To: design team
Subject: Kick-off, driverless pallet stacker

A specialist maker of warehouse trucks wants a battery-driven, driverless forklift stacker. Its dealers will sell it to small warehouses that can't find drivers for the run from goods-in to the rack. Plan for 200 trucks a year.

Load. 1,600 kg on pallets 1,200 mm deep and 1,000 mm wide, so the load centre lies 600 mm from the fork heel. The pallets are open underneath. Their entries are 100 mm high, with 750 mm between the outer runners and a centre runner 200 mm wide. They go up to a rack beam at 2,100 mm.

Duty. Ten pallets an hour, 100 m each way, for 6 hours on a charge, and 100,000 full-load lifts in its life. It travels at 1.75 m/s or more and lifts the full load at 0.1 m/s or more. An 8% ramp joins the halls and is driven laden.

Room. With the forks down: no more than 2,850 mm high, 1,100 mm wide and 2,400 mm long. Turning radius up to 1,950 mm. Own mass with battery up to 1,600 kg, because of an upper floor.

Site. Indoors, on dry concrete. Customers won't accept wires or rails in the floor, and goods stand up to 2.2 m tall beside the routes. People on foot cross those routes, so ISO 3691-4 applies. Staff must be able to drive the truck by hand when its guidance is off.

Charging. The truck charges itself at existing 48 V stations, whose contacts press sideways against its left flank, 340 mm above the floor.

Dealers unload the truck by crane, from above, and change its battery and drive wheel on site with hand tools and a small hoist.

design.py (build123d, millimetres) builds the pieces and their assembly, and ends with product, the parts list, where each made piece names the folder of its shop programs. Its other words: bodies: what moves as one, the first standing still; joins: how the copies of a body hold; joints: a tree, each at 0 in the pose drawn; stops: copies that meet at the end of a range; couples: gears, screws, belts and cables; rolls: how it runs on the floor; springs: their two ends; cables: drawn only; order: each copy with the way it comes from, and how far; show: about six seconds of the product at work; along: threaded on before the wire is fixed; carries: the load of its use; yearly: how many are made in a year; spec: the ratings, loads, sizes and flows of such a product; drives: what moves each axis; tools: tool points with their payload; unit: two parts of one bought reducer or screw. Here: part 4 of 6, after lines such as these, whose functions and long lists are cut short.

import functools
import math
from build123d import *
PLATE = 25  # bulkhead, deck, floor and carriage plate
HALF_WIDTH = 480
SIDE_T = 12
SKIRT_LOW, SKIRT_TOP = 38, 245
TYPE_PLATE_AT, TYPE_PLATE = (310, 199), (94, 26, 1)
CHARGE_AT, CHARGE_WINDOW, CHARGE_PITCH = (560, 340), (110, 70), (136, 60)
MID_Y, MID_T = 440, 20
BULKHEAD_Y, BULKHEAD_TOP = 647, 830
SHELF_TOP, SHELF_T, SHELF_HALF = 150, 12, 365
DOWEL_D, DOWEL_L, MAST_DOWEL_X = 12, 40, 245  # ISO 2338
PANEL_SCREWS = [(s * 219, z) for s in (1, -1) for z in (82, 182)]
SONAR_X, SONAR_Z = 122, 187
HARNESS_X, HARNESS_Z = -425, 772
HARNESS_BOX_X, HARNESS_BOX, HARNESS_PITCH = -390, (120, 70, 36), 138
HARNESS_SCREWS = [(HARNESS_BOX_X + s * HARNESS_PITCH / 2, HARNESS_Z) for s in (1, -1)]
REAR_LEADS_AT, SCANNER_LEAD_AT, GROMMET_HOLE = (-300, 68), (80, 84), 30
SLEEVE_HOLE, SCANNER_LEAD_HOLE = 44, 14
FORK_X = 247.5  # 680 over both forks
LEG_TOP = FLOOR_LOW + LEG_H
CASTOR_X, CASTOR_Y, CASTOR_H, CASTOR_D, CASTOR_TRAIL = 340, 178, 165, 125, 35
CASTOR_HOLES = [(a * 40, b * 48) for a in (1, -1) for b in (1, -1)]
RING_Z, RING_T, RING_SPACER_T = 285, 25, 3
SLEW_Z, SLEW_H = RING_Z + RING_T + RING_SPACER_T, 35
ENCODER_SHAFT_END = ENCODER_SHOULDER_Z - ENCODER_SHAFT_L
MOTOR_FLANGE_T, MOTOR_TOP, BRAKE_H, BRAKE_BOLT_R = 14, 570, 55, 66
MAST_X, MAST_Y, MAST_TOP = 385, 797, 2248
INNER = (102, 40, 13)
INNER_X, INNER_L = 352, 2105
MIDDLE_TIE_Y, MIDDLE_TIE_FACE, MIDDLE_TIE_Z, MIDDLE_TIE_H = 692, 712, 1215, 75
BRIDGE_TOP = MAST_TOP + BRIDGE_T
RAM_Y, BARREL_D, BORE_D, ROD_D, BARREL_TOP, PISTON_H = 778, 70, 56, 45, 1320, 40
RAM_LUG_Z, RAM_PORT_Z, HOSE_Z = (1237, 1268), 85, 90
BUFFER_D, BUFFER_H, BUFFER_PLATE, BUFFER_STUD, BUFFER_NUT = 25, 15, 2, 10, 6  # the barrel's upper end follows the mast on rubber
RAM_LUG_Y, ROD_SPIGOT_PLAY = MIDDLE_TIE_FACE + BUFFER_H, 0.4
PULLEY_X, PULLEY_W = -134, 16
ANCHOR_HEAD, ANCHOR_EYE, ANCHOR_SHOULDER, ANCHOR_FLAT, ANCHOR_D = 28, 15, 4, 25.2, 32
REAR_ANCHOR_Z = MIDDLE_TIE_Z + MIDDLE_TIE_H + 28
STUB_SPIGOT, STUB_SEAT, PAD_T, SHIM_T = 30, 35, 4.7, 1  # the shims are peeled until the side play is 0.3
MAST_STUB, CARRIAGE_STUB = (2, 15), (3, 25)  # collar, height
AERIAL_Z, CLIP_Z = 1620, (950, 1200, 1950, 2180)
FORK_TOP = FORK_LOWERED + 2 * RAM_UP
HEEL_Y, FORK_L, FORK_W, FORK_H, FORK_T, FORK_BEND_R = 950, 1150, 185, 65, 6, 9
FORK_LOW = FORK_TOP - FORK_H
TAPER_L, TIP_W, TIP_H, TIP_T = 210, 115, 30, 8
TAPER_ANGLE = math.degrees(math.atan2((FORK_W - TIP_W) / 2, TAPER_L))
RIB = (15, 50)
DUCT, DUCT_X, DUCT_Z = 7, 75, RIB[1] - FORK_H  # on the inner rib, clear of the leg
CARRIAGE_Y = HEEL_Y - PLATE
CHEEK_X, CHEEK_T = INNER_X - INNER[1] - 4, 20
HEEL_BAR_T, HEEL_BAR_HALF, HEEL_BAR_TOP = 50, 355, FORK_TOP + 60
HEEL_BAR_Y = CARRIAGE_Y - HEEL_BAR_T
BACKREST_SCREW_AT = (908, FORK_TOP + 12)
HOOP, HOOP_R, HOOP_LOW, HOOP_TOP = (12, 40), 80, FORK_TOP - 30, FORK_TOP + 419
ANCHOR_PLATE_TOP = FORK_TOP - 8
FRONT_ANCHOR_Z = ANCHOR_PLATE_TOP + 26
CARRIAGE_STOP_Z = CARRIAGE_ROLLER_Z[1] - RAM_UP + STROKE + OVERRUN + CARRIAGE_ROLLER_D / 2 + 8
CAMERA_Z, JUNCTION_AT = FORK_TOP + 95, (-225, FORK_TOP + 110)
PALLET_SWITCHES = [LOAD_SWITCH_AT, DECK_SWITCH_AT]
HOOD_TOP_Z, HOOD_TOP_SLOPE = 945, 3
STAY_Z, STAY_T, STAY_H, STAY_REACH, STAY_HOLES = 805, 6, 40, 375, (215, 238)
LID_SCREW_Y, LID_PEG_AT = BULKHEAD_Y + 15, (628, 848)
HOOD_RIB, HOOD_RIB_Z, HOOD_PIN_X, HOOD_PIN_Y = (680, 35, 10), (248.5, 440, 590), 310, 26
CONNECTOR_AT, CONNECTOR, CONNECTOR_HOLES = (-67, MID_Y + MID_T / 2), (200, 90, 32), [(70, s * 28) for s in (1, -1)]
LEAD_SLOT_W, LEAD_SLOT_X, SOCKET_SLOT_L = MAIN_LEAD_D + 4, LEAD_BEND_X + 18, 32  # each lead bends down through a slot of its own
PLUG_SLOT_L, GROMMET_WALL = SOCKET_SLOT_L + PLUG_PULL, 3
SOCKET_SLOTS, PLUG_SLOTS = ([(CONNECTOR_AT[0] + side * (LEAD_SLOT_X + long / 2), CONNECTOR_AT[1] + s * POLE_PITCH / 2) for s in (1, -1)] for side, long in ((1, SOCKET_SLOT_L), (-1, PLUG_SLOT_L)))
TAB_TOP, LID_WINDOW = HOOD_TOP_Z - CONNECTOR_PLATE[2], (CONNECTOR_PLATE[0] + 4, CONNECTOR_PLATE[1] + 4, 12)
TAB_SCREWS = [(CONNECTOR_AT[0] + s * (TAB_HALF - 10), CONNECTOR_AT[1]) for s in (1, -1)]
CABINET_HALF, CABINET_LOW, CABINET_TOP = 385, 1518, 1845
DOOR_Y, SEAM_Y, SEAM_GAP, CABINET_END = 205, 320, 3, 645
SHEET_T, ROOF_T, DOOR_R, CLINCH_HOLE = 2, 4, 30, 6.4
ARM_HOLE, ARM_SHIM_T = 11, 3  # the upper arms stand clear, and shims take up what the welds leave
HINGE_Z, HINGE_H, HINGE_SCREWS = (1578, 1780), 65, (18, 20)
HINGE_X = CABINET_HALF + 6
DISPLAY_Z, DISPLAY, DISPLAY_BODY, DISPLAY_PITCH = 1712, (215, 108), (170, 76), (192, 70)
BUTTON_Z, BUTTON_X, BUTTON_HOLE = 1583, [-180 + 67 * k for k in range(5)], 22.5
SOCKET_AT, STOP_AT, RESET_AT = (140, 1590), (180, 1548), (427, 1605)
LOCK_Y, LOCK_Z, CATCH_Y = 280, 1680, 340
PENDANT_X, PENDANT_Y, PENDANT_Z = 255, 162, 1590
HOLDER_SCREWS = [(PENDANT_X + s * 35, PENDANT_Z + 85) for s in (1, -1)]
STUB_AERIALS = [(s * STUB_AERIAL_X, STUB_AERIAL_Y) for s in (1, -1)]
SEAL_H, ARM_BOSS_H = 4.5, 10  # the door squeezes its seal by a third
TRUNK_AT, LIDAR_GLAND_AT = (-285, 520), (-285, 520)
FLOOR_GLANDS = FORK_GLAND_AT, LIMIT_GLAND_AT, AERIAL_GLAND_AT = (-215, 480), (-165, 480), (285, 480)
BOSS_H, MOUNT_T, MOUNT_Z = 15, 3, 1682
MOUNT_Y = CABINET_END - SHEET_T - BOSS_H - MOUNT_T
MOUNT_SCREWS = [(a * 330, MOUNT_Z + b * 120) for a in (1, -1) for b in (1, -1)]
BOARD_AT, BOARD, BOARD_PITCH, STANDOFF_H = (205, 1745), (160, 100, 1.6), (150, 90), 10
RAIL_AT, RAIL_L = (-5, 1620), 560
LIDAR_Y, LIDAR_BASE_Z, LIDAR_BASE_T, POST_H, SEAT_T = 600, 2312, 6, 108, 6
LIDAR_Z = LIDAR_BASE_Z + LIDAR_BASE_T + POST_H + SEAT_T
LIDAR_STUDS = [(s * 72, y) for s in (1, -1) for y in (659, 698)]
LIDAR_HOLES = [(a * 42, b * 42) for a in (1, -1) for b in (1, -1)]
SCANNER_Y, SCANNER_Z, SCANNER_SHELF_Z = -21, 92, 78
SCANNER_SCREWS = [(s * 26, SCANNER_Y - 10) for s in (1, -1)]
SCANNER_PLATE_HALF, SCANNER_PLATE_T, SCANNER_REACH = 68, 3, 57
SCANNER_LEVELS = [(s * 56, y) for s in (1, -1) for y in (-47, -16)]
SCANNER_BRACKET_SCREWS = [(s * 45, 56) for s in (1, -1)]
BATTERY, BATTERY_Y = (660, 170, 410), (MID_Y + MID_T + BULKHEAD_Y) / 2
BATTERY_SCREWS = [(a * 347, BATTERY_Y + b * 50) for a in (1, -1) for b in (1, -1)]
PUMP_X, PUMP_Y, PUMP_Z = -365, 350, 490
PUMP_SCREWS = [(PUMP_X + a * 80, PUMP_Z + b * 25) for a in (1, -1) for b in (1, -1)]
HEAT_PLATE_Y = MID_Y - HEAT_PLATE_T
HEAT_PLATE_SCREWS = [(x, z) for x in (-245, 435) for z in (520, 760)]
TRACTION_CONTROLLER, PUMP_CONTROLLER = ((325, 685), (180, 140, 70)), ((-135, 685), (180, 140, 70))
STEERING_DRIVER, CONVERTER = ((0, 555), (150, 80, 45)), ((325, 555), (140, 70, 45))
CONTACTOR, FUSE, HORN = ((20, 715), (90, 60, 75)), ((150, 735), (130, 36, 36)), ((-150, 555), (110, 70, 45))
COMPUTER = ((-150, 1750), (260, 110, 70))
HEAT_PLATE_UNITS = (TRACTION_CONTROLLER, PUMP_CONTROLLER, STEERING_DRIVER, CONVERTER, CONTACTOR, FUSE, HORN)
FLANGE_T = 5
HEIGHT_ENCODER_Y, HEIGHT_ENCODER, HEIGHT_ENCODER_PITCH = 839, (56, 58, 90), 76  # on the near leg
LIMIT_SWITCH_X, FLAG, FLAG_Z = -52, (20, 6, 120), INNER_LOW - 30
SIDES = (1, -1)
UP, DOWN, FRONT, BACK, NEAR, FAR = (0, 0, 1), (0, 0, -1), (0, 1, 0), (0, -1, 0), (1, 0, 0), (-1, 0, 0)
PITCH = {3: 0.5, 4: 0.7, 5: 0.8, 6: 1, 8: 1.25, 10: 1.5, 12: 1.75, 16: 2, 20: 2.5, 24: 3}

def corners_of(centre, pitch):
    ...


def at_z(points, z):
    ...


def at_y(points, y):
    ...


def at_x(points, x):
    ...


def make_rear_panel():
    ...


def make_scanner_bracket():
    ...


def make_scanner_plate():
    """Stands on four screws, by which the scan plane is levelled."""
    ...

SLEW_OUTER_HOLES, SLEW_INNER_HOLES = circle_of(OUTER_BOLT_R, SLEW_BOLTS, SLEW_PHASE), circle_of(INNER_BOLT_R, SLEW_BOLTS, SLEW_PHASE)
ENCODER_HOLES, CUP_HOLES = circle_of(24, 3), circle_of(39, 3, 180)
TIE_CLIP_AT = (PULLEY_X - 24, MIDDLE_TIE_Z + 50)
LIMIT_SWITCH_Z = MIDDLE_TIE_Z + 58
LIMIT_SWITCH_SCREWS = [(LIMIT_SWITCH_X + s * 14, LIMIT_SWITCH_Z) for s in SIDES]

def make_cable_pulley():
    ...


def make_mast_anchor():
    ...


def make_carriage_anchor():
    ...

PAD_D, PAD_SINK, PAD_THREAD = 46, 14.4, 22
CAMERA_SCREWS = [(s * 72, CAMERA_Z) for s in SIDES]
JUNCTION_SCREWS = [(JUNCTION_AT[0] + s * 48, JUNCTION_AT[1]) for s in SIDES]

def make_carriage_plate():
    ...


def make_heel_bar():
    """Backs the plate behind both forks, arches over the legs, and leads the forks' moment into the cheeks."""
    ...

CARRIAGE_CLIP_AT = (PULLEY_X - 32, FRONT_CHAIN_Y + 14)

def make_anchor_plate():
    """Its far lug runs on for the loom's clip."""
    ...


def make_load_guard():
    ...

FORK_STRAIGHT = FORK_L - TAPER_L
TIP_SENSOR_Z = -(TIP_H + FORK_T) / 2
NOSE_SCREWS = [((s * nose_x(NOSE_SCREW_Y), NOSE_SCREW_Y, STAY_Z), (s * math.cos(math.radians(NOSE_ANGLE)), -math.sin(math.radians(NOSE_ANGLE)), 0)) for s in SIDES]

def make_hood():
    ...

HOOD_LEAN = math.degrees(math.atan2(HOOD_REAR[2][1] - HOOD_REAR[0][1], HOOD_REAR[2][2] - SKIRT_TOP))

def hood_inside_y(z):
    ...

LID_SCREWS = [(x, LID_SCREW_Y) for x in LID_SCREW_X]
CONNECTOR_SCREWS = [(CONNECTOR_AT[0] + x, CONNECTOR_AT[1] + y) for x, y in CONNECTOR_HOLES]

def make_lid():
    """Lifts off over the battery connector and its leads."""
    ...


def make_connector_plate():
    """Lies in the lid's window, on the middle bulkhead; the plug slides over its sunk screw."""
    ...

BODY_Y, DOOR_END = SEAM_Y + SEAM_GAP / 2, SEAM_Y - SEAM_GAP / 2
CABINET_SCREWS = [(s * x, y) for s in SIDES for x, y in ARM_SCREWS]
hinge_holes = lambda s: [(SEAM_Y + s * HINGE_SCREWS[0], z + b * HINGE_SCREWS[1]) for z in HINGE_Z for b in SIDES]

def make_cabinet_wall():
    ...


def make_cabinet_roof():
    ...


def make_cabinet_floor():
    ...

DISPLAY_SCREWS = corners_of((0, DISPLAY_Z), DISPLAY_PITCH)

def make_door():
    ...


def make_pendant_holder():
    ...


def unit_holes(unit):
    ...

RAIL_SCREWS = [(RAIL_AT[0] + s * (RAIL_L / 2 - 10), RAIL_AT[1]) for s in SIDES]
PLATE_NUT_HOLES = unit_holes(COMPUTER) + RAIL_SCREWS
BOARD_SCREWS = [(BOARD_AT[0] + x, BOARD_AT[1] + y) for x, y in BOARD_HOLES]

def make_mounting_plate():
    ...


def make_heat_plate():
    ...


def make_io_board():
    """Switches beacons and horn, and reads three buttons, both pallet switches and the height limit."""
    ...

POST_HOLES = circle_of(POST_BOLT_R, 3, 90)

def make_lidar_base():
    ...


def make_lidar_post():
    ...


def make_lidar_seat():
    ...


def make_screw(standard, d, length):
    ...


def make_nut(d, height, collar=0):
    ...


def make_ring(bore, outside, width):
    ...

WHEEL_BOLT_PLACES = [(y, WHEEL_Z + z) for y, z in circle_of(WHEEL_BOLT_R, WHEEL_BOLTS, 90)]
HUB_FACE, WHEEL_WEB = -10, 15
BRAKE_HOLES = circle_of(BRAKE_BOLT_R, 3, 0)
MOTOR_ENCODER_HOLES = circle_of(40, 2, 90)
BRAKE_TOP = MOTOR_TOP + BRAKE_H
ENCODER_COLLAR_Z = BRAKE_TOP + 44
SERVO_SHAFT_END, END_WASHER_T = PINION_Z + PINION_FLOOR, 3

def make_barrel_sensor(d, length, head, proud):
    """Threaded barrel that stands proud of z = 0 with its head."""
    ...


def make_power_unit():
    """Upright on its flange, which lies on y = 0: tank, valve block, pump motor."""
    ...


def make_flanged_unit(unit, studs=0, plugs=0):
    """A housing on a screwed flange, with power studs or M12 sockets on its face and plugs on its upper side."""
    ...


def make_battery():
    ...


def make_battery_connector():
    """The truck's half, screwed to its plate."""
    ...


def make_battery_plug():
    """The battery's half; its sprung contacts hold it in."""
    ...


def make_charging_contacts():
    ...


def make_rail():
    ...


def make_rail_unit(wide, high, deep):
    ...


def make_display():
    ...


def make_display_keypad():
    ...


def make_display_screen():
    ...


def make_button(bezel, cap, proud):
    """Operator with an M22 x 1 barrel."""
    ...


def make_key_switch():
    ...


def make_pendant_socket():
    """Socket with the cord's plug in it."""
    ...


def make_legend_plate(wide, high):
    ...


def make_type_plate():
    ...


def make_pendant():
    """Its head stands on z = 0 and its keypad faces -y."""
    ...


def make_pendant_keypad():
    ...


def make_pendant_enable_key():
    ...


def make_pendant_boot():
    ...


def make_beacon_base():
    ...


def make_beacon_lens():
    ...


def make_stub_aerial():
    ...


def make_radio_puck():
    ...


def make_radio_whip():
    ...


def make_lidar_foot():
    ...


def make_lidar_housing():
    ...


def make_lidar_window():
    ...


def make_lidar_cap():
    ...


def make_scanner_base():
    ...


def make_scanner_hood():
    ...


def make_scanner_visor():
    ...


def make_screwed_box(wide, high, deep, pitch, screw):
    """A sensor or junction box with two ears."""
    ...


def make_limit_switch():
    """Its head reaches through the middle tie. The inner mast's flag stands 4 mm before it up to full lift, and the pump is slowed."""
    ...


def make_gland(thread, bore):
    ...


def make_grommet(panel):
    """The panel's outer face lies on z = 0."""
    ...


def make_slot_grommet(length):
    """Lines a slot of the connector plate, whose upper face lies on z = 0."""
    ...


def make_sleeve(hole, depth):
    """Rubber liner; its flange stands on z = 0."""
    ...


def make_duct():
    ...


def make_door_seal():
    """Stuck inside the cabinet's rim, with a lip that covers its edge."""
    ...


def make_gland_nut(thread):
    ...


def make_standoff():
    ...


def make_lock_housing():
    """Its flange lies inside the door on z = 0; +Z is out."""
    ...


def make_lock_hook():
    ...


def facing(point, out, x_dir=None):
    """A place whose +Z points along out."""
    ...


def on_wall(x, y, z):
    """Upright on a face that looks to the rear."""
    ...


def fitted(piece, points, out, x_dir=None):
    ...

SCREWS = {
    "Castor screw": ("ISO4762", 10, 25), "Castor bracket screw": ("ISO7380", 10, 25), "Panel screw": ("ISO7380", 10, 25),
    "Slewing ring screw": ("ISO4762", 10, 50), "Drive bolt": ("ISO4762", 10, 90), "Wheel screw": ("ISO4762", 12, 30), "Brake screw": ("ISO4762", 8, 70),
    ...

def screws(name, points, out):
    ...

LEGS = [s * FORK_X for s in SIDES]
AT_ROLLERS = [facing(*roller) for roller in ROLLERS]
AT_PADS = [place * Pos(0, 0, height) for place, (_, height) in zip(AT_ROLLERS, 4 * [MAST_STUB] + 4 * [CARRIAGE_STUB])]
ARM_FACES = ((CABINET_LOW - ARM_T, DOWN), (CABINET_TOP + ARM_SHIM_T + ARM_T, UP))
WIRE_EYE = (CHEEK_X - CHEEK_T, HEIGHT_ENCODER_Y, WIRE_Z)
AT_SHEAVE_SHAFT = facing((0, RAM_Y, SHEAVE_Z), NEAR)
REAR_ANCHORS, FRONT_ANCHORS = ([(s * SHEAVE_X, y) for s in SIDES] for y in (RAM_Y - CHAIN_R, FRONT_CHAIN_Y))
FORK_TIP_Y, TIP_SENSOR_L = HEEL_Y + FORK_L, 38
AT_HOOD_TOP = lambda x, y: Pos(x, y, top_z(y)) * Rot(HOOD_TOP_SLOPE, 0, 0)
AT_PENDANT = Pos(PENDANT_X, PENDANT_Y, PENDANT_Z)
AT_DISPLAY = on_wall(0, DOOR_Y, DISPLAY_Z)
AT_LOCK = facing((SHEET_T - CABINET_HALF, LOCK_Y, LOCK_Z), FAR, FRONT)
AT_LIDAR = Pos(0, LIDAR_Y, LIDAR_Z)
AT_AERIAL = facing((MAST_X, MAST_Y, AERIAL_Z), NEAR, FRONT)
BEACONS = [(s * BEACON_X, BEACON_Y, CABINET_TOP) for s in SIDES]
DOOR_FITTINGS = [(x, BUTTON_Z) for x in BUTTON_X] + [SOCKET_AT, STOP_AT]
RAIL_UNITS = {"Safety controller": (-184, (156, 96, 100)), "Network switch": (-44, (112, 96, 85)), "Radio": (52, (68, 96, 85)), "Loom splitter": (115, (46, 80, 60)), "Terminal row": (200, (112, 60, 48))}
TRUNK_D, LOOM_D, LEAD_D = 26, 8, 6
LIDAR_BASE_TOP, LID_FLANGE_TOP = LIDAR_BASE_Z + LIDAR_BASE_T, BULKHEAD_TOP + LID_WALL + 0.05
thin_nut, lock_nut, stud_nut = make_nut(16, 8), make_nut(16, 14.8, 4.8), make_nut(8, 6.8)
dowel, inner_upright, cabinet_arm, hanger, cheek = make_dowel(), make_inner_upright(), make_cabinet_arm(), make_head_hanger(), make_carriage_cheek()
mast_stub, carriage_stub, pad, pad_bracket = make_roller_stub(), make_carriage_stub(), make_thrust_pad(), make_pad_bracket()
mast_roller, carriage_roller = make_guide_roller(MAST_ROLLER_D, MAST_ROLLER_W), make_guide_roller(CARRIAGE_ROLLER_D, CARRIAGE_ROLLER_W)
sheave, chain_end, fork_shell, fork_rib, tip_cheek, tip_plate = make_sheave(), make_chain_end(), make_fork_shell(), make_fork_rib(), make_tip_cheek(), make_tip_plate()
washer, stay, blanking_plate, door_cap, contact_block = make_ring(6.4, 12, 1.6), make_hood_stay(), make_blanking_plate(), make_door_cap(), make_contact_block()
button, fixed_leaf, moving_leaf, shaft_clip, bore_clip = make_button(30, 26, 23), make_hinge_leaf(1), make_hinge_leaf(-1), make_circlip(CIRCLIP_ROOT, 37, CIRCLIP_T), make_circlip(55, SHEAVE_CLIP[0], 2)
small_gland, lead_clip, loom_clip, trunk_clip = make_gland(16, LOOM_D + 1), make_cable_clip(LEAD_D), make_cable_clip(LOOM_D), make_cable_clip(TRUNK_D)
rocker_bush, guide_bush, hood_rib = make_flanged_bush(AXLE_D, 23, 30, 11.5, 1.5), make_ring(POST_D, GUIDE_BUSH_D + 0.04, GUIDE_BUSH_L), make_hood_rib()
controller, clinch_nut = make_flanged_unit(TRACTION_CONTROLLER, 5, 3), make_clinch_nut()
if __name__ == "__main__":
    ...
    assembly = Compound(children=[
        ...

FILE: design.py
        AT_SHEAVE_SHAFT * Pos(0, 0, PULLEY_X) * make_cable_pulley(),  # Cable pulley-1
        *[place * mast_stub for place in AT_ROLLERS[:4]],  # Roller stub
        *[place * carriage_stub for place in AT_ROLLERS[4:]],  # Carriage stub
        *[place * Pos(0, 0, MAST_STUB[0]) * make_ring(STUB_SEAT, 52, MAST_STUB[1] - MAST_STUB[0]) for place in AT_ROLLERS[:4]],  # Mast roller inner ring
        *[place * Pos(0, 0, MAST_STUB[0]) * mast_roller for place in AT_ROLLERS[:4]],  # Mast roller
        *[place * Pos(0, 0, CARRIAGE_STUB[0]) * make_ring(STUB_SEAT, 52, CARRIAGE_STUB[1] - CARRIAGE_STUB[0]) for place in AT_ROLLERS[4:]],  # Carriage roller inner ring
        *[place * Pos(0, 0, CARRIAGE_STUB[0]) * carriage_roller for place in AT_ROLLERS[4:]],  # Carriage roller
        *[place * make_ring(7, PAD_D, SHIM_T) for place in AT_PADS],  # Pad shim
        *[place * Pos(0, 0, SHIM_T) * pad for place in AT_PADS],  # Thrust pad
        *[place * Pos(0, 0, SHIM_T + PAD_T - PAD_SINK / 2 + 6.72) * make_screw(*SCREWS["Pad screw"]) for place in AT_PADS],  # Pad screw
        *[screw for s in SIDES for screw in screws("Carriage stop screw", [(s * (INNER_X - INNER[2]), MAST_Y, CARRIAGE_STOP_Z)], (-s, 0, 0))],  # Carriage stop screw
        *fitted(make_mast_anchor(), at_z(REAR_ANCHORS, REAR_ANCHOR_Z), UP, NEAR),  # Mast anchor
        *fitted(make_carriage_anchor(), at_z(FRONT_ANCHORS, FRONT_ANCHOR_Z), UP, NEAR),  # Carriage anchor
        *fitted(thin_nut, at_z(REAR_ANCHORS, MIDDLE_TIE_Z + MIDDLE_TIE_H) + at_z(FRONT_ANCHORS, ANCHOR_PLATE_TOP), UP, NEAR),  # Anchor jam nut
        *fitted(lock_nut, at_z(REAR_ANCHORS, MIDDLE_TIE_Z) + at_z(FRONT_ANCHORS, ANCHOR_PLATE_TOP - PLATE), DOWN, NEAR),  # Anchor nut
        *fitted(chain_end, at_z(REAR_ANCHORS, REAR_ANCHOR_Z + ANCHOR_EYE) + at_z(FRONT_ANCHORS, FRONT_ANCHOR_Z + ANCHOR_EYE), UP, NEAR),  # Chain end

        Pos(0, CARRIAGE_Y, 0) * make_carriage_plate(),  # Carriage plate-1
        Pos(0, HEEL_BAR_Y, 0) * make_heel_bar(),  # Heel bar-1
        *[screw for s in SIDES for screw in screws("Backrest screw", [(s * HEEL_BAR_HALF, *BACKREST_SCREW_AT)], (s, 0, 0))],  # Backrest screw
        *[Pos(s * (CHEEK_X - CHEEK_T / 2), 0, 0) * cheek for s in SIDES],  # Carriage cheek
        Pos(0, 0, ANCHOR_PLATE_TOP) * make_anchor_plate(),  # Anchor plate-1
        Pos(0, HEEL_Y - HOOP[1] / 2, 0) * make_load_guard(),  # Load guard-1
        *[Pos(x, HEEL_Y, FORK_TOP) * fork_shell for x in LEGS],  # Fork shell
        *[Pos(x + s * ((FORK_W - RIB[0]) / 2 - FORK_T), HEEL_Y, FORK_LOW + RIB[1] / 2) * fork_rib for x in LEGS for s in SIDES],  # Fork rib
        *[Pos(x + s * (FORK_W - TIP_T) / 2, HEEL_Y + FORK_STRAIGHT + 0.7, FORK_TOP) * Rot(0, 0, s * TAPER_ANGLE) * tip_cheek for x in LEGS for s in SIDES],  # Tip cheek
        *[Pos(x, FORK_TIP_Y, FORK_TOP) * tip_plate for x in LEGS],  # Tip plate
        *fitted(make_barrel_sensor(12, TIP_T - 1, 15, TIP_SENSOR_L), [(x, FORK_TIP_Y - TIP_T, FORK_TOP + TIP_SENSOR_Z) for x in LEGS], BACK),  # Fork tip sensor
        *[Pos(s * (FORK_X - DUCT_X), HEEL_Y, FORK_TOP + DUCT_Z) * make_duct() for s in SIDES],  # Fork duct
        *fitted(make_barrel_sensor(18, PLATE, 22, 42), at_y(PALLET_SWITCHES, HEEL_Y), FRONT),  # Pallet switch
        on_wall(0, CARRIAGE_Y, CAMERA_Z) * make_screwed_box(124, 40, 36, 144, 5),  # Depth camera-1
        *screws("Camera screw", at_y(CAMERA_SCREWS, CARRIAGE_Y - 4), BACK),  # Camera screw
        on_wall(JUNCTION_AT[0], CARRIAGE_Y, JUNCTION_AT[1]) * make_screwed_box(76, 70, 36, 96, 5),  # Junction box-1
        *screws("Junction box screw", at_y(JUNCTION_SCREWS, CARRIAGE_Y - 4), BACK),  # Junction box screw
        Pos(FORK_X, HEIGHT_ENCODER_Y, LEG_TOP) * make_screwed_box(*HEIGHT_ENCODER, HEIGHT_ENCODER_PITCH, 5),  # Height encoder-1
        *screws("Height encoder screw", [(FORK_X + s * HEIGHT_ENCODER_PITCH / 2, HEIGHT_ENCODER_Y, LEG_TOP + 4) for s in SIDES], UP),  # Height encoder screw
        *screws("Wire screw", [WIRE_EYE], FAR),  # Wire screw
        on_wall(LIMIT_SWITCH_X, MIDDLE_TIE_Y, LIMIT_SWITCH_Z) * make_limit_switch(),  # Limit switch-1
        *screws("Limit switch screw", at_y(LIMIT_SWITCH_SCREWS, MIDDLE_TIE_Y - 22), BACK),  # Limit switch screw

        *fitted(make_sleeve(SLEEVE_HOLE, PLATE), at_y([(HARNESS_X, HARNESS_Z), (0, HOSE_Z)], BULKHEAD_Y), BACK),  # Front sleeve
        *fitted(make_sleeve(SLEEVE_HOLE, MID_T), at_y([(HARNESS_X, HARNESS_Z), (PUMP_X, PUMP_Z)], MID_Y + MID_T), FRONT),  # Middle sleeve
        facing(at_y([SCANNER_LEAD_AT], SIDE_T)[0], FRONT) * make_sleeve(SCANNER_LEAD_HOLE, SIDE_T),  # Panel sleeve-1
        Pos(PUMP_X, MID_Y, PUMP_Z) * make_power_unit(),  # Power unit-1
        *screws("Power unit screw", at_y(PUMP_SCREWS, MID_Y - 10), BACK),  # Power unit screw
        on_wall(HARNESS_BOX_X, MID_Y, HARNESS_Z) * make_screwed_box(*HARNESS_BOX, HARNESS_PITCH, 5),  # Harness box-1
        *screws("Harness box screw", at_y(HARNESS_SCREWS, MID_Y - 4), BACK),  # Harness box screw
        Pos(0, HEAT_PLATE_Y, 0) * make_heat_plate(),  # Heat plate-1
        *screws("Heat plate screw", at_y(HEAT_PLATE_SCREWS, HEAT_PLATE_Y), BACK),  # Heat plate screw
        *fitted(controller, at_y([TRACTION_CONTROLLER[0], PUMP_CONTROLLER[0]], HEAT_PLATE_Y), BACK, NEAR),  # Motor controller
        *fitted(make_flanged_unit(STEERING_DRIVER, 3, 4), at_y(STEERING_DRIVER[:1], HEAT_PLATE_Y), BACK, NEAR),  # Steering driver
        *fitted(make_flanged_unit(CONVERTER, 5), at_y(CONVERTER[:1], HEAT_PLATE_Y), BACK, NEAR),  # Converter
        *fitted(make_flanged_unit(CONTACTOR, 2, 1), at_y(CONTACTOR[:1], HEAT_PLATE_Y), BACK, NEAR),  # Contactor
        *fitted(make_flanged_unit(FUSE, 2), at_y(FUSE[:1], HEAT_PLATE_Y), BACK, NEAR),  # Main fuse
        *fitted(make_flanged_unit(HORN, 2), at_y(HORN[:1], HEAT_PLATE_Y), BACK, NEAR),  # Horn
        *screws("Controller screw", at_y([p for unit in HEAT_PLATE_UNITS for p in unit_holes(unit)], HEAT_PLATE_Y - FLANGE_T), BACK),  # Controller screw
        Pos(0, BATTERY_Y, SHELF_TOP) * make_battery(),  # Battery-1
        *screws("Battery screw", at_z(BATTERY_SCREWS, SHELF_TOP + 6), UP),  # Battery screw
        facing((-HALF_WIDTH, *CHARGE_AT), FAR, FRONT) * make_charging_contacts(),  # Charging contacts-1
        *screws("Contact screw", at_x(corners_of(CHARGE_AT, CHARGE_PITCH), -HALF_WIDTH - 3), FAR),  # Contact screw

        on_wall(TYPE_PLATE_AT[0], 0, TYPE_PLATE_AT[1]) * make_type_plate(),  # Type plate-1
        Pos(0, 0, 0) * make_rear_panel(),  # Rear panel-1
        *screws("Panel screw", at_y(PANEL_SCREWS, 0), BACK),  # Panel screw
        *fitted(make_barrel_sensor(18, 40, 24, 4), [(s * SONAR_X, 0, SONAR_Z) for s in SIDES], BACK),  # Ultrasonic sensor
        Pos(0, 0, SCANNER_SHELF_Z) * make_scanner_bracket(),  # Scanner bracket-1
        *screws("Scanner bracket screw", at_y(SCANNER_BRACKET_SCREWS, -3), BACK),  # Scanner bracket screw
        Pos(0, 0, SCANNER_Z) * make_scanner_plate(),  # Scanner plate-1
        *screws("Scanner levelling screw", at_z(SCANNER_LEVELS, SCANNER_Z), UP),  # Scanner levelling screw
        *[nut for z, out in ((SCANNER_Z - SCANNER_PLATE_T, DOWN), (SCANNER_SHELF_Z, UP), (SCANNER_SHELF_Z - 3, DOWN)) for nut in fitted(make_nut(5, 4.7), at_z(SCANNER_LEVELS, z), out)],  # Scanner nut
        Pos(0, SCANNER_Y, SCANNER_Z) * make_scanner_base(),  # Scanner base-1
        Pos(0, SCANNER_Y, SCANNER_Z) * make_scanner_hood(),  # Scanner hood-1
        Pos(0, SCANNER_Y, SCANNER_Z) * make_scanner_visor(),  # Scanner visor-1
        *screws("Scanner screw", at_z(SCANNER_SCREWS, SCANNER_Z - SCANNER_PLATE_T), DOWN),  # Scanner screw
        *[Pos(0, MID_Y, STAY_Z) * Rot(0, a, 0) * stay for a in (0, 180)],  # Hood stay
        *screws("Stay screw", [(s * x, MID_Y - STAY_T, STAY_Z) for s in SIDES for x in STAY_HOLES], BACK),  # Stay screw
        Pos(0, 0, 0) * make_hood(),  # Hood-1
        *[Pos(0, hood_inside_y(z), z) * Rot(-HOOD_LEAN, 0, 0) * hood_rib for z in HOOD_RIB_Z],  # Hood rib
        *[facing(place, out) * Pos(0, 0, 0.05) * washer for place, out in NOSE_SCREWS],  # Hood washer
        *[facing(place, out) * Pos(0, 0, 1.65) * make_screw(*SCREWS["Hood screw"]) for place, out in NOSE_SCREWS],  # Hood screw
        *[AT_HOOD_TOP(x, y) * blanking_plate for x, y in ((325, 295), (-325, 295), (0, 150))],  # Blanking plate
        Pos(0, 0, 0) * make_lid(),  # Lid-1
        *fitted(washer, at_z(LID_SCREWS, LID_FLANGE_TOP), UP),  # Lid washer
        *screws("Lid screw", at_z(LID_SCREWS, LID_FLANGE_TOP + 1.6), UP),  # Lid screw
        *[screw for s in SIDES for screw in screws("Lid peg screw", [(s * HALF_WIDTH, *LID_PEG_AT)], (s, 0, 0))],  # Lid peg screw
        Pos(*REAR_LEADS_AT, SKIRT_TOP) * make_grommet(PLATE),  # Deck grommet-1
        Pos(0, 0, TAB_TOP) * make_connector_plate(),  # Connector plate-1
        *screws("Connector plate screw", at_z(TAB_SCREWS, HOOD_TOP_Z - 0.03), UP),  # Connector plate screw
        *fitted(make_slot_grommet(SOCKET_SLOT_L), at_z(SOCKET_SLOTS, HOOD_TOP_Z), UP, NEAR),  # Connector grommet
        *fitted(make_slot_grommet(PLUG_SLOT_L), at_z(PLUG_SLOTS, HOOD_TOP_Z), UP, NEAR),  # Plug grommet
        Pos(*CONNECTOR_AT, HOOD_TOP_Z) * make_battery_connector(),  # Battery connector-1
        Pos(*CONNECTOR_AT, HOOD_TOP_Z) * make_battery_plug(),  # Battery plug-1
        *screws("Connector screw", at_z(CONNECTOR_SCREWS, TAB_TOP), DOWN),  # Connector screw

        Pos(0, 0, CABINET_LOW) * make_cabinet_floor(),  # Cabinet floor-1
        Pos(0, 0, 0) * make_cabinet_wall(),  # Cabinet wall-1
        Pos(0, 0, CABINET_TOP - ROOF_T) * make_cabinet_roof(),  # Cabinet roof-1
        *fitted(make_ring(6, 16, BOSS_H), at_y(MOUNT_SCREWS, CABINET_END - SHEET_T), BACK),  # Weld boss
        *fitted(make_ring(9, 24, ARM_SHIM_T), at_z(CABINET_SCREWS, CABINET_TOP), UP),  # Arm shim
        *[ring for z, out in ARM_FACES for ring in fitted(make_ring(8.4, 16, 1.6), at_z(CABINET_SCREWS, z), out)],  # Cabinet washer
        *[screw for z, out in ARM_FACES for screw in screws("Cabinet screw", at_z(CABINET_SCREWS, z + 1.6 * out[2]), out)],  # Cabinet screw
        *[boss for z, out in ((CABINET_LOW + ROOF_T, UP), (CABINET_TOP - ROOF_T, DOWN)) for boss in fitted(make_ring(8, 18, ARM_BOSS_H), at_z(CABINET_SCREWS, z), out)],  # Arm boss
        Pos(0, BODY_Y, 0) * make_door_seal(),  # Door seal-1
        Pos(0, MOUNT_Y, 0) * make_mounting_plate(),  # Mounting plate-1
        *screws("Mounting plate screw", at_y(MOUNT_SCREWS, MOUNT_Y), BACK),  # Mounting plate screw
        *fitted(make_flanged_unit(COMPUTER, 5), at_y(COMPUTER[:1], MOUNT_Y), BACK, NEAR),  # Computer
        *screws("Computer screw", at_y(unit_holes(COMPUTER), MOUNT_Y - FLANGE_T), BACK),  # Computer screw
        on_wall(RAIL_AT[0], MOUNT_Y, RAIL_AT[1]) * make_rail(),  # Mounting rail-1
        *screws("Rail screw", at_y(RAIL_SCREWS, MOUNT_Y - 1), BACK),  # Rail screw
        on_wall(RAIL_UNITS["Safety controller"][0], MOUNT_Y, RAIL_AT[1]) * make_rail_unit(*RAIL_UNITS["Safety controller"][1]),  # Safety controller-1
        on_wall(RAIL_UNITS["Network switch"][0], MOUNT_Y, RAIL_AT[1]) * make_rail_unit(*RAIL_UNITS["Network switch"][1]),  # Network switch-1
        on_wall(RAIL_UNITS["Radio"][0], MOUNT_Y, RAIL_AT[1]) * make_rail_unit(*RAIL_UNITS["Radio"][1]),  # Radio-1
        on_wall(RAIL_UNITS["Loom splitter"][0], MOUNT_Y, RAIL_AT[1]) * make_rail_unit(*RAIL_UNITS["Loom splitter"][1]),  # Loom splitter-1
        on_wall(RAIL_UNITS["Terminal row"][0], MOUNT_Y, RAIL_AT[1]) * make_rail_unit(*RAIL_UNITS["Terminal row"][1]),  # Terminal row-1
        *fitted(make_standoff(), at_y(BOARD_SCREWS, MOUNT_Y), BACK),  # Board standoff
        on_wall(BOARD_AT[0], MOUNT_Y - STANDOFF_H, BOARD_AT[1]) * make_io_board(),  # IO board-1
        *screws("Board screw", at_y(BOARD_SCREWS, MOUNT_Y - STANDOFF_H - BOARD[2]), BACK),  # Board screw
        *fitted(make_beacon_base(), BEACONS, UP),  # Beacon base
        *fitted(make_beacon_lens(), BEACONS, UP),  # Beacon lens
        *[Pos(x, y, z - ROOF_T - 5) * make_gland_nut(16) for x, y, z in BEACONS],  # Beacon nut
        *fitted(make_stub_aerial(), at_z(STUB_AERIALS, CABINET_TOP), UP),  # Stub aerial
        *fitted(make_gland_nut(10), at_z(STUB_AERIALS, CABINET_TOP - ROOF_T), DOWN),  # Aerial nut
        AT_AERIAL * make_radio_puck(),  # Radio puck-1
        AT_AERIAL * make_radio_whip(),  # Radio whip-1
        facing((*TRUNK_AT, CABINET_LOW), DOWN) * make_gland(40, TRUNK_D + 1),  # Trunk gland-1
        Pos(*TRUNK_AT, CABINET_LOW + ROOF_T) * make_gland_nut(40),  # Gland nut-1
        *[*fitted(small_gland, at_z(FLOOR_GLANDS, CABINET_LOW), DOWN), *fitted(small_gland, at_z([LIDAR_GLAND_AT], CABINET_TOP), UP)],  # Cable gland
        *fitted(make_gland_nut(16), at_z(FLOOR_GLANDS, CABINET_LOW + ROOF_T) + at_z([LIDAR_GLAND_AT], CABINET_TOP - ROOF_T - 5), UP),  # Cable gland nut
        facing((CABINET_HALF + 1, *RESET_AT), NEAR, FRONT) * make_button(34, 38, 36),  # Reset button-1
        facing((CABINET_HALF, *RESET_AT), NEAR, FRONT) * make_legend_plate(44, 54),  # Reset legend-1
        *screws("Catch screw", [(-CABINET_HALF, CATCH_Y, LOCK_Z)], FAR),  # Catch screw

        Pos(0, 0, 0) * make_door(),  # Door-1
        *[Pos(0, 0, z) * door_cap for z in (CABINET_LOW, CABINET_TOP - SHEET_T)],  # Door cap
        *[Pos(HINGE_X, SEAM_Y, z) * fixed_leaf for z in HINGE_Z],  # Fixed leaf
        *[Pos(HINGE_X, SEAM_Y, z) * moving_leaf for z in HINGE_Z],  # Moving leaf
        *screws("Hinge screw", at_x(hinge_holes(-1) + hinge_holes(1), CABINET_HALF + 3), NEAR),  # Hinge screw
        *[*fitted(clinch_nut, at_x(hinge_holes(-1) + hinge_holes(1), CABINET_HALF - SHEET_T), FAR), *fitted(clinch_nut, at_y(HOLDER_SCREWS, DOOR_Y + SHEET_T), FRONT),
          facing((SHEET_T - CABINET_HALF, CATCH_Y, LOCK_Z), NEAR) * clinch_nut, *fitted(clinch_nut, at_y(PLATE_NUT_HOLES, MOUNT_Y + MOUNT_T), FRONT)],  # Clinch nut
        AT_LOCK * make_lock_housing(),  # Lock housing-1
        AT_LOCK * make_lock_hook(),  # Lock hook-1
        AT_LOCK * Pos(0, 0, SHEET_T) * make_ring(22, 30, 5),  # Lock nut-1
        AT_DISPLAY * make_display(),  # Display-1
        AT_DISPLAY * make_display_keypad(),  # Display keypad-1
        AT_DISPLAY * make_display_screen(),  # Display screen-1
        *screws("Display screw", at_y(DISPLAY_SCREWS, DOOR_Y + SHEET_T), FRONT),  # Display screw
        *fitted(make_legend_plate(40, 52), at_y(DOOR_FITTINGS[:5], DOOR_Y), BACK, NEAR),  # Legend plate
        on_wall(BUTTON_X[0], DOOR_Y - 1, BUTTON_Z) * button,  # Power button-1
        on_wall(BUTTON_X[1], DOOR_Y - 1, BUTTON_Z) * button,  # Start button-1
        on_wall(BUTTON_X[2], DOOR_Y - 1, BUTTON_Z) * button,  # Mode button-1
        on_wall(BUTTON_X[3], DOOR_Y - 1, BUTTON_Z) * button,  # Pause button-1
        on_wall(BUTTON_X[4], DOOR_Y - 1, BUTTON_Z) * make_key_switch(),  # Key switch-1
        on_wall(SOCKET_AT[0], DOOR_Y, SOCKET_AT[1]) * make_pendant_socket(),  # Pendant socket-1
        on_wall(STOP_AT[0], DOOR_Y, STOP_AT[1]) * make_button(30, 40, 34),  # Stop button-1
        *[*fitted(contact_block, at_y(DOOR_FITTINGS, DOOR_Y + SHEET_T), BACK, NEAR), facing((CABINET_HALF - SHEET_T, *RESET_AT), NEAR, FRONT) * contact_block],  # Contact block
        Pos(PENDANT_X, DOOR_Y, PENDANT_Z - SHEET_T) * make_pendant_holder(),  # Pendant holder-1
        *screws("Holder screw", at_y(HOLDER_SCREWS, DOOR_Y - SHEET_T), BACK),  # Holder screw
        AT_PENDANT * make_pendant(),  # Pendant-1
        AT_PENDANT * make_pendant_keypad(),  # Pendant keypad-1
        AT_PENDANT * make_pendant_enable_key(),  # Pendant enable key-1
        AT_PENDANT * make_pendant_boot(),  # Pendant boot-1

        *screws("Levelling stud", at_z(LIDAR_STUDS, LIDAR_BASE_TOP + 16), UP),  # Levelling stud
        *fitted(stud_nut, [p for z in (BRIDGE_TOP, LIDAR_BASE_Z - 6.8, LIDAR_BASE_TOP) for p in at_z(LIDAR_STUDS, z)], UP),  # Levelling nut
        Pos(0, 0, LIDAR_BASE_Z) * make_lidar_base(),  # Lidar base-1
        Pos(0, LIDAR_Y, LIDAR_BASE_TOP) * make_lidar_post(),  # Lidar post-1

        Pos(0, LIDAR_Y, LIDAR_Z - SEAT_T) * make_lidar_seat(),  # Lidar seat-1
        *screws("Post screw", [(x, LIDAR_Y + y, LIDAR_BASE_Z) for x, y in POST_HOLES], DOWN),  # Post screw
        *screws("Seat screw", [(x, LIDAR_Y + y, LIDAR_Z - 0.03) for x, y in POST_HOLES], UP),  # Seat screw
        AT_LIDAR * make_lidar_foot(),  # Lidar foot-1
        AT_LIDAR * make_lidar_housing(),  # Lidar housing-1
        AT_LIDAR * make_lidar_window(),  # Lidar window-1
        AT_LIDAR * make_lidar_cap(),  # Lidar cap-1
        *screws("Lidar screw", [(x, LIDAR_Y + y, LIDAR_Z - SEAT_T) for x, y in LIDAR_HOLES], DOWN),  # Lidar screw
        *fitted(trunk_clip, [(-MAST_X, MAST_Y, z) for z in CLIP_Z[:2]], FAR, BACK),  # Trunk clip
        *fitted(lead_clip, [(-MAST_X, MAST_Y, z) for z in CLIP_Z[2:]], FAR, BACK),  # Lead clip
        *[place * loom_clip for place in (facing((TIE_CLIP_AT[0], MIDDLE_TIE_FACE, TIE_CLIP_AT[1]), FRONT, NEAR), facing((*CARRIAGE_CLIP_AT, ANCHOR_PLATE_TOP), UP, BACK))],  # Loom clip
        *[*screws("Clip screw", [(-MAST_X - 1.5, MAST_Y, z) for z in CLIP_Z], FAR), *screws("Clip screw", at_y([TIE_CLIP_AT], MIDDLE_TIE_FACE + 1.5), FRONT),
          *screws("Clip screw", [(*CARRIAGE_CLIP_AT, ANCHOR_PLATE_TOP + 1.5)], UP)],  # Clip screw
    ])


# ================================================================ product
def copies(name, count):
    return [f"{name}-{k}" for k in (range(1, count + 1) if isinstance(count, int) else count)]


def one(*names):
    return [f"{name}-1" for name in names]


def put(names, way=None, travel=60):
    names = [names] if isinstance(names, str) else names
    return {"put": names, "from": [round(v, 4) for v in way], "travel": travel} if way else {"put": names}


def group(name, *steps):
    return {"group": name, "steps": list(steps)}


def thread(d, start, way, length, male=False, pitch=None):
    return {"male": male, "d": d, "pitch": pitch or PITCH[d], "from": list(start), "to": [a + b * length for a, b in zip(start, way)]}


def tapped(d, starts, way, length):
    return [thread(d, start, way, length) for start in starts]


def barrel_thread(d, length, pitch=1):
    return [thread(d, (0, 0, 0), DOWN, length, True, pitch)]


def bought(name, material, finish, grams, threads=None):
    return {"bought": name, "material": material, "finish": finish, "grams": grams, **({"threads": threads} if threads else {})}


def hinge(name, on, at, axis, **more):
    return {"name": name, "type": "hinge", "on": on, "moves": name, "at": list(at), "axis": list(axis), **more}


def pairs(kind, first, others):
    return [[first, other, kind] for other in others]


def each(kind, firsts, others):
    return [[a, b, kind] for a, b in zip(firsts, others)]


S235, S355, DC01, C45, ALUMINIUM, ACETAL = "mild steel S235", "structural steel S355", "steel DC01", "steel C45", "aluminium 6061-T6", "acetal (POM)"
BLUE, GREY, LIGHT_GREY, RED, ZINC, BLACK, GLOSS = "#129fe6 paint", "#45484b paint", "#8d9091 paint", "#b5172c paint", "zinc steel", "black plastic", "#0c0d10 plastic"
MADE = [
    (S235, BLUE, ["Near side plate", "Far side plate", "Front bulkhead", "Middle bulkhead", "Deck", "Battery shelf", "Foot block", "Rub plate", "Backing strip", "Rear panel",
                  "Cabinet floor", "Cabinet roof"]),
    (S355, BLUE, ["Floor", "Mast shoe", "Leg", "Leg cheek", "Leg nose", "Castor bracket"]),
    (DC01, BLUE, ["Cabinet wall", "Door", "Door cap"]),
    (S355, GREY, ["Near upright", "Far upright", "Inner upright", "Lower mast tie", "Upper mast tie", "Middle tie", "Bridge", "Cabinet arm", "Bottom tie", "Head tie", "Ram head", "Head hanger",
                  "Roller stub", "Carriage stub", "Carriage plate", "Heel bar", "Carriage cheek", "Anchor plate", "Swing plate", "Guide tube", "Stop pin", "Pad bracket"]),
    (S235, GREY, ["Load guard", "Lidar base", "Hood stay", "Scanner bracket", "Limit flag", "Chain keeper"]),
    (S235, RED, ["Scanner plate"]),
    (S235, "#0c0d10 paint", ["Connector plate"]),
    (S355, LIGHT_GREY, ["Fork shell", "Fork rib", "Tip cheek", "Tip plate"]),
    (S355, ZINC, ["Rocker plate", "Ring spacer", "Spring cap", "Sheave spacer", "Pinion housing"]),
    (C45, ZINC, ["Load axle", "Rocker pin"]),
    (C45, "blackened steel", ["Sheave", "Ring gear", "Steering pinion", "Encoder pinion"]),
    ("alloy steel 42CrMo4", ZINC, ["Sheave shaft", "Mast anchor", "Carriage anchor"]),
    ("alloy steel 42CrMo4", "chrome", ["Spring post", "Floating post"]),
    ("phosphor bronze", "bronze", ["Thrust pad", "Mast pad"]),
    ("spring steel", "blackened steel", ["Suspension spring"]),
    (ACETAL, BLACK, ["Cable pulley"]),
    ("ABS", GLOSS, ["Hood", "Hood rib", "Lid", "Blanking plate"]),
    (ALUMINIUM, "aluminium", ["Heat plate", "Encoder cup"]),
    (ALUMINIUM, RED, ["Lidar post", "Lidar seat"]),
    (DC01, RED, ["Pendant holder"]),
    ("galvanised steel DX51D", ZINC, ["Mounting plate"]),
    ("FR4", "green", ["IO board"]),
]
GEARBOX = "wheel drive gearbox 20:1, helical and spiral bevel stages in oil, 1,200 kg wheel load"
TRACTION_MOTOR = "permanent-magnet traction motor 48 V 3 kW, 3,300 rpm, 8.7 N m, peak 24 N m"
SERVO = "steering servo motor 48 V 400 W, 1.27 N m, with planetary reducer 30:1, shaft 20 x 40"
CYLINDER = "single-acting hydraulic lift cylinder 56/45 x 1205, 200 bar, G3/8 port with hose-burst valve"
SLEWING_RING, BRAKE = "sealed slewing ring 150 x 275 x 35, crossed rollers", "spring-applied brake 32 N m, 24 V 40 W, bore 20"
MOTOR_ENCODER, ANGLE_ENCODER = "two-channel safety encoder 58 mm, hollow shaft 10, 24 V", "two-channel absolute angle encoder 58 mm, multi-turn, keyed shaft 10 x 20 with M4 in its end, CANopen Safety, 24 V"
CASTOR, DRIVE_WHEEL, LOAD_WHEEL = "heavy swivel castor 125 x 50, polyurethane, ball-bearing, 500 kg", "polyurethane drive wheel 230 x 90, five holes, 1,500 kg", "polyurethane load wheel 85 x 70, seats for 6204, 700 kg"
MAST_ROLLER, CARRIAGE_ROLLER, SHEAVE_BALLS = "mast guide roller bearing 35 x 105.2 x 17", "mast guide roller bearing 35 x 75.2 x 25", "double-row ball bearing 3206, 30 x 62 x 23.8"
PINION_BALLS, BUFFER = "sealed ball bearing 6907, 35 x 55 x 10", "rubber buffer mount 25 x 15 M6, stud 10 mm and tapped hole"
LIDAR, SCANNER = "navigation laser scanner 360 degrees, 24 V 10 W, Ethernet", "safety laser scanner, 24 V 4 W, two safety outputs"
BEACON, PANEL, PENDANT = "LED beacon 70 mm, amber, 24 V 3 W", "status display with keys, CAN, 24 V 4 W", "control pendant with enabling key, 24 V"
HINGE, LOCK, AERIAL = "screw-on cabinet hinge 65 x 58", "quarter-turn hook lock 22 mm", "5G whip aerial on a round foot"
BATTERY_CONNECTOR = "battery connector pair 320 A with handle, sprung contacts for 50 mm2"
M22 = barrel_thread(22, 18)
BOUGHT = {
    "Gearbox case": bought(GEARBOX, "cast iron", "black paint", 17000, tapped(10, at_z(SLEW_INNER_HOLES, RING_Z), DOWN, 18)),
    "Gearbox input": bought(GEARBOX, "steel", "steel", 450),
    "Gearbox layshaft": bought(GEARBOX, "steel", "steel", 2600),
    "Gearbox output": bought(GEARBOX, "steel", "steel", 3900, tapped(12, at_x(WHEEL_BOLT_PLACES, HUB_FACE), FAR, 17)),
    "Drive wheel centre": bought(DRIVE_WHEEL, "cast iron", "grey paint", 5200),
    "Drive wheel tread": bought(DRIVE_WHEEL, "polyurethane", "#b8502a plastic", 2000),
    "Slewing outer ring": bought(SLEWING_RING, "bearing steel", "ground steel", 6100, tapped(10, at_z(SLEW_OUTER_HOLES, 0), UP, SLEW_H)),
    "Slewing inner ring": bought(SLEWING_RING, "bearing steel", "ground steel", 4900),
    "Traction stator": bought(TRACTION_MOTOR, "aluminium", "black paint", 17000, tapped(8, at_z(BRAKE_HOLES, MOTOR_TOP), DOWN, 20)),
    "Traction rotor": bought(TRACTION_MOTOR, "steel", "steel", 7000),
    "Brake housing": bought(BRAKE, "steel", ZINC, 4600, tapped(5, at_z(MOTOR_ENCODER_HOLES, BRAKE_TOP), DOWN, 12)),
    "Brake disc": bought(BRAKE, "steel", "steel", 500),
    "Motor encoder": bought(MOTOR_ENCODER, "aluminium", "aluminium", 260),
    "Motor encoder hub": bought(MOTOR_ENCODER, "steel", "steel", 90, tapped(4, [(5, 0, ENCODER_COLLAR_Z)], NEAR, 5)),
    "Steering servo": bought(SERVO, "aluminium", "black paint", 3600),
    "Steering output": bought(SERVO, "steel", "steel", 360, tapped(6, [(0, 0, SERVO_SHAFT_END)], UP, 16)),
    "Angle encoder": bought(ANGLE_ENCODER, "aluminium", "aluminium", 330, tapped(4, at_z(ENCODER_HOLES, 0), UP, 8)),
    "Angle encoder shaft": bought(ANGLE_ENCODER, "steel", "steel", 45, tapped(4, [(0, 0, ENCODER_SHAFT_END)], UP, 11)),
    "Encoder key": bought("parallel key DIN 6885 A 3 x 3 x 14", "steel", "steel", 1),
    "Encoder washer": bought("shaft end washer 4.5 x 16 x 2", "steel", ZINC, 3),
    "Proximity switch": bought("inductive proximity switch M12, 4 mm range, 24 V", "brass", "nickel", 60, barrel_thread(12, 60)),
    "Motor key": bought("parallel key DIN 6885 A 6 x 6 x 20", "steel", "steel", 5),
    "Pinion key": bought("parallel key DIN 6885 A 6 x 6 x 32", "steel", "steel", 9),
    "Pinion washer": bought("shaft end washer 6.6 x 25 x 3", "steel", ZINC, 11),
    "Pinion bearing outer ring": bought(PINION_BALLS, "bearing steel", "ground steel", 42),
    "Pinion bearing inner ring": bought(PINION_BALLS, "bearing steel", "ground steel", 32),
    "Guide bush": bought("wrapped composite bush 40 x 44 x 40", "mild steel strip with sintered bronze and PTFE lining", "tin-plated steel", 79),
    "Rocker bush": bought("flanged bush 20 x 23 x 11.5, steel-backed bronze", "bronze", "bronze", 13),
    "Rocker spring pin": bought("spring pin ISO 8752 5 x 45", "spring steel", "blackened steel", 4),
    "Axle spring pin": bought("spring pin ISO 8752 5 x 40", "spring steel", "blackened steel", 4),
    "Load wheel core": bought(LOAD_WHEEL, "steel", "steel", 840),
    "Load wheel tread": bought(LOAD_WHEEL, "polyurethane", "#a39aa8 plastic", 220),
    "Wheel bearing outer ring": {"bought": "BEARING 6204"},
    "Wheel bearing inner ring": {"bought": "BEARING 6204"},
    "Wheel shim": bought("shim ring DIN 988 20 x 28 x 1", "steel", "steel", 2),
    "Castor plate": bought(CASTOR, "steel", ZINC, 1600, tapped(10, at_z(CASTOR_HOLES, CASTOR_H), DOWN, 12)),
    "Castor fork": bought(CASTOR, "steel", ZINC, 1800),
    "Castor hub": bought(CASTOR, "cast iron", "grey paint", 1570),
    "Castor tread": bought(CASTOR, "polyurethane", "#b8502a plastic", 217),
    "Spring nut": {"bought": "ISO7040 M16"},
    "Post nut": {"bought": "ISO7040 M20"},
    "Post washer": {"bought": "ISO7089 M20"},
    "Cabinet washer": {"bought": "ISO7089 M8"},
    "Scanner nut": {"bought": "ISO4032 M5"},
    **{name: {"bought": f"ISO2338 {DOWEL_D}x{DOWEL_L}"} for name in ("Mast dowel", "Hood pin")},
    "Anchor nut": {"bought": "ISO7040 M16"},
    "Anchor jam nut": {"bought": "ISO4035 M16"},
    "Clinch nut": {"bought": "CLINCH M5"},
    **{f"{name} washer": {"bought": "ISO7089 M6"} for name in ("Lid", "Hood")},
    "Pad shim": bought("laminated shim 7 x 46 x 1, peels in 0.05 mm layers", "stainless steel", "stainless steel", 13),
    "Mast pad shim": bought("laminated shim 25 x 80 x 1.6, two holes, peels in 0.05 mm layers", "stainless steel", "stainless steel", 24),
    "Arm shim": bought("laminated shim 9 x 24 x 3, peels in 0.1 mm layers", "stainless steel", "stainless steel", 9),
    "Front sleeve": bought("push-in grommet sleeve for a 44 mm hole, 25 mm plate", "rubber", "black rubber", 12),
    "Middle sleeve": bought("push-in grommet sleeve for a 44 mm hole, 20 mm plate", "rubber", "black rubber", 11),
    "Panel sleeve": bought("push-in grommet sleeve for a 14 mm hole, 12 mm plate", "rubber", "black rubber", 2),
    "Fork duct": bought("self-adhesive cable duct 7 x 7, 930 long", "PVC", BLACK, 38),
    "Door seal": bought("self-adhesive EPDM foam edge seal, 4.5 high", "foam", "black rubber", 20),
    "Connector grommet": bought("oval grommet for a slot 38 x 24, 6 mm panel", "rubber", "black rubber", 5),
    "Plug grommet": bought("oval grommet for a slot 78 x 24, 6 mm panel", "rubber", "black rubber", 10),
    "Deck grommet": bought("grommet sleeve for a 30 mm hole, 25 mm plate", "rubber", "black rubber", 12),
    "Levelling nut": {"bought": "ISO4032 M8"},
    "Cylinder barrel": bought(CYLINDER, "steel", "#3d4149 paint", 15500, tapped(6, [(0, RAM_LUG_Y - RAM_Y, z) for z in RAM_LUG_Z], FRONT, BUFFER_STUD + 3)),
    "Cylinder rod": bought(CYLINDER, "steel", "chrome", 16500),
    "Buffer nut plate": bought(BUFFER, "steel", ZINC, 8, tapped(6, [(0, 0, 0)], UP, BUFFER_NUT)),
    "Buffer rubber": bought(BUFFER, "rubber", "black rubber", 6),
    "Buffer stud plate": bought(BUFFER, "steel", ZINC, 10, [thread(6, (0, 0, BUFFER_H), UP, BUFFER_STUD, True)]),
    "Power unit": bought("hydraulic power unit 48 V 3 kW, gear pump 2.8 cm3, 8.6 l/min at 170 bar, 5 l tank, check, 180 bar relief and proportional lowering valves", "aluminium", "#55585c paint", 24000),
    "Chain end": bought("connecting link and end link of a lift chain ISO 606 16B-1, 59 pitches, breaks at 60 kN", "steel", "blackened steel", 160),
    "Sheave bearing outer ring": bought(SHEAVE_BALLS, "bearing steel", "ground steel", 190),
    "Sheave bearing inner ring": bought(SHEAVE_BALLS, "bearing steel", "ground steel", 100),
    "Bore circlip": bought("internal circlip DIN 472 62 x 2", "spring steel", "blackened steel", 11),
    "Shaft circlip": bought("external circlip DIN 471 30 x 1.5", "spring steel", "blackened steel", 3),
    "Mast roller": bought(MAST_ROLLER, "bearing steel", "ground steel", 870),
    "Mast roller inner ring": bought(MAST_ROLLER, "bearing steel", "ground steel", 120),
    "Carriage roller": bought(CARRIAGE_ROLLER, "bearing steel", "ground steel", 450),
    "Carriage roller inner ring": bought(CARRIAGE_ROLLER, "bearing steel", "ground steel", 200),
    "Fork tip sensor": bought("photoelectric sensor M12 with test input, 24 V", "brass", "nickel", 30, barrel_thread(12, TIP_T - 1)),
    "Pallet switch": bought("plunger limit switch M18, 40 mm overtravel, moulded lead, 24 V", "brass", "#8c1420 plastic", 120, barrel_thread(18, PLATE)),
    "Ultrasonic sensor": bought("ultrasonic sensor M18, 24 V", "PBT", BLACK, 40, barrel_thread(18, 40)),
    "Depth camera": bought("3D pallet camera, 24 V 6 W, Ethernet", "aluminium", "black paint", 330),
    "Junction box": bought("junction box for a hybrid cable: Ethernet, 24 V and four sensors", "PC", "grey plastic", 180),
    "Harness box": bought("fused harness junction box, 24 V, CAN and safety lines", "PC", "grey plastic", 320),
    "Height encoder": bought("two-channel draw-wire encoder 3 m, CANopen Safety, 24 V", "aluminium", "aluminium", 500),
    "Limit switch": bought("inductive proximity switch with a 12 mm head, 8 mm range, three wires, PNP, 24 V", "PBT", "#8c2414 plastic", 70),
    "Motor controller": bought("motor controller 48 V, 250 A peak, CAN, safe torque off", "aluminium", "black paint", 2200),
    "Steering driver": bought("servo driver 48 V, 30 A peak, input fuse, CAN, safe torque off", "aluminium", "black paint", 600),
    "Converter": bought("isolated converter 48 V to 24 V, 15 A, fused, with remote enable", "aluminium", "aluminium", 600),
    "Contactor": bought("main contactor 48 V 350 A with pre-charge, coil 24 V", "PBT", BLACK, 550),
    "Main fuse": bought("fuse holder with 200 A fuse, 80 V", "PBT", "#d8d2c0 plastic", 200),
    "Horn": bought("warning horn 24 V 5 W", "ABS", BLACK, 220),
    "Battery": bought("lithium iron phosphate battery 48 V 100 Ah with management board, protection, thermistors and switched charging port", "steel", "#2c2f33 paint", 65000),
    "Battery connector": bought(BATTERY_CONNECTOR, "PA6", BLACK, 400, tapped(6, at_z(CONNECTOR_HOLES, 0), UP, 18)),
    "Battery plug": bought(BATTERY_CONNECTOR, "PA6", BLACK, 600),
    "Charging contacts": bought("charging contact plate, two poles, 100 A", "PA6", BLACK, 650),
    "Scanner base": bought(SCANNER, "aluminium", "#7fb2e5 paint", 330, tapped(5, [(x, y - SCANNER_Y, 0) for x, y in SCANNER_SCREWS], UP, 10)),
    "Scanner hood": bought(SCANNER, "PC", "#1c0d10 plastic", 170),
    "Scanner visor": bought(SCANNER, "aluminium", "#5a1018 paint", 40),
    "Weld boss": bought("weld boss M6, 16 x 15", S235, BLUE, 20, tapped(6, [(0, 0, 0)], UP, BOSS_H)),
    "Arm boss": bought("weld boss M8, 18 x 10", S235, BLUE, 16, tapped(8, [(0, 0, 0)], UP, ARM_BOSS_H)),
    "Computer": bought("fanless navigation computer 24 V 35 W, CAN and Ethernet", "aluminium", "#33363a paint", 1800),
    "Mounting rail": bought("mounting rail EN 60715 35 x 7.5, 560 long", "steel", ZINC, 185),
    "Safety controller": bought("two-channel safety controller with speed monitor and CANopen Safety, 24 V 8 W, with rail clip", "PC", "yellow plastic", 700),
    "Network switch": bought("Ethernet switch 24 V 4 W, with rail clip", "aluminium", "#33363a paint", 400),
    "Radio": bought("Wi-Fi and 5G client 24 V 6 W, with rail clip", "aluminium", "#33363a paint", 350),
    "Loom splitter": bought("terminal module for a hybrid cable: Ethernet, 24 V and four signal lines, with rail clip", "PA6", "grey plastic", 120),
    "Terminal row": bought("fused terminal blocks, with rail clip", "PA6", "grey plastic", 260),
    "Board standoff": bought("hexagon standoff M3 x 10, male and female", "brass", "brass", 2, barrel_thread(3, 6, 0.5) + tapped(3, [(0, 0, STANDOFF_H)], DOWN, 8)),
    "Beacon base": bought(BEACON, "ABS", "#d9d3dc plastic", 130, barrel_thread(16, 16, 1.5)),
    "Beacon lens": bought(BEACON, "PC", "#ff8c14 plastic", 60),
    **{name: bought("lock nut M16 x 1.5", "PA6", BLACK, 2, [thread(16, (0, 0, 0), UP, 5, pitch=1.5)]) for name in ("Beacon nut", "Cable gland nut")},
    "Aerial nut": bought("lock nut M10 x 1", "brass", "nickel", 8, [thread(10, (0, 0, 0), UP, 5, pitch=1)]),
    "Stub aerial": bought("Wi-Fi stub aerial, stud M10", "ABS", BLACK, 90, barrel_thread(10, 14)),
    "Radio puck": bought(AERIAL, "ABS", "white plastic", 90, barrel_thread(8, 10, 1.25)),
    "Radio whip": bought(AERIAL, "ABS", BLACK, 15),
    "Trunk gland": bought("conduit gland M40", "PA6", BLACK, 25, barrel_thread(40, 9, 1.5)),
    "Gland nut": bought("gland lock nut M40 x 1.5", "PA6", BLACK, 5, [thread(40, (0, 0, 0), UP, 5, pitch=1.5)]),
    "Cable gland": bought("cable gland M16", "PA6", BLACK, 7, barrel_thread(16, 9, 1.5)),
    "Trunk clip": bought("cushioned P-clip 26", "steel", BLACK, 14),
    "Lead clip": bought("cushioned P-clip 6", "steel", BLACK, 6),
    "Loom clip": bought("cushioned P-clip 8", "steel", BLACK, 7),
    "Fixed leaf": bought(HINGE, "stainless steel", "stainless steel", 55),
    "Moving leaf": bought(HINGE, "stainless steel", "stainless steel", 45),
    "Lock housing": bought(LOCK, "zinc", "chrome", 50, [thread(22, (0, 0, 0), UP, 9, True, 1)]),
    "Lock hook": bought(LOCK, "steel", "chrome", 55),
    "Lock nut": bought("ring nut M22 x 1", "brass", "chrome", 12, [thread(22, (0, 0, 0), UP, 5, pitch=1)]),
    "Display": bought(PANEL, "ABS", "#2b2d31 plastic", 520, tapped(4, at_z(corners_of((0, 0), DISPLAY_PITCH), 0), UP, 11)),
    "Display keypad": bought(PANEL, "silicone", "#9aa3b2 plastic", 25),
    "Display screen": bought(PANEL, "glass", "#4d6a4c plastic", 25),
    "Legend plate": bought("legend plate for 22 mm, 40 x 52", "ABS", "#c9d3e2 plastic", 2),
    "Type plate": bought("self-adhesive type plate 94 x 26", "aluminium", "black paint", 7),
    "Reset legend": bought("legend plate for 22 mm, 44 x 54", "ABS", "white plastic", 2),
    "Power button": bought("latching push button 22 mm, white", "PC", "white plastic", 20, M22),
    "Start button": bought("push button 22 mm, green", "PC", "#0c9a8a plastic", 20, M22),
    "Mode button": bought("push button 22 mm, blue", "PC", "#1250c0 plastic", 20, M22),
    "Pause button": bought("push button 22 mm, yellow", "PC", "#d9cb62 plastic", 20, M22),
    "Reset button": bought("mushroom push button 22 mm, blue", "PC", "#4a8fd8 plastic", 28, M22),
    "Stop button": bought("emergency stop operator 22 mm, latching mushroom head 40 mm", "PC", "#c0142c plastic", 35, M22),
    "Key switch": bought("key selector switch 22 mm, with key", "zinc", "chrome", 60, M22),
    "Pendant socket": bought("keyed circular socket 22 mm with plug, 12 poles", "PA6", BLACK, 45, M22),
    "Contact block": bought("contact block with ring nut M22 x 1, two contacts, 60 V 2 A", "PA6", "grey plastic", 25, [thread(22, (0, 0, 0), DOWN, 20, pitch=1)]),
    "Pendant": bought(PENDANT, "ABS", "#55565e plastic", 620),
    "Pendant keypad": bought(PENDANT, "silicone", BLACK, 50),
    "Pendant enable key": bought(PENDANT, "ABS", "#f0cf4a plastic", 8),
    "Pendant boot": bought(PENDANT, "TPE", "#b5101e plastic", 110),
    "Lidar foot": bought(LIDAR, "aluminium", "#2458c8 paint", 380, tapped(5, at_z(LIDAR_HOLES, 0), UP, 12)),
    "Lidar housing": bought(LIDAR, "ABS", "#262d33 plastic", 250),
    "Lidar window": bought(LIDAR, "acrylic", "#d8304c plastic", 140),
    "Lidar cap": bought(LIDAR, "ABS", "#262d33 plastic", 30),
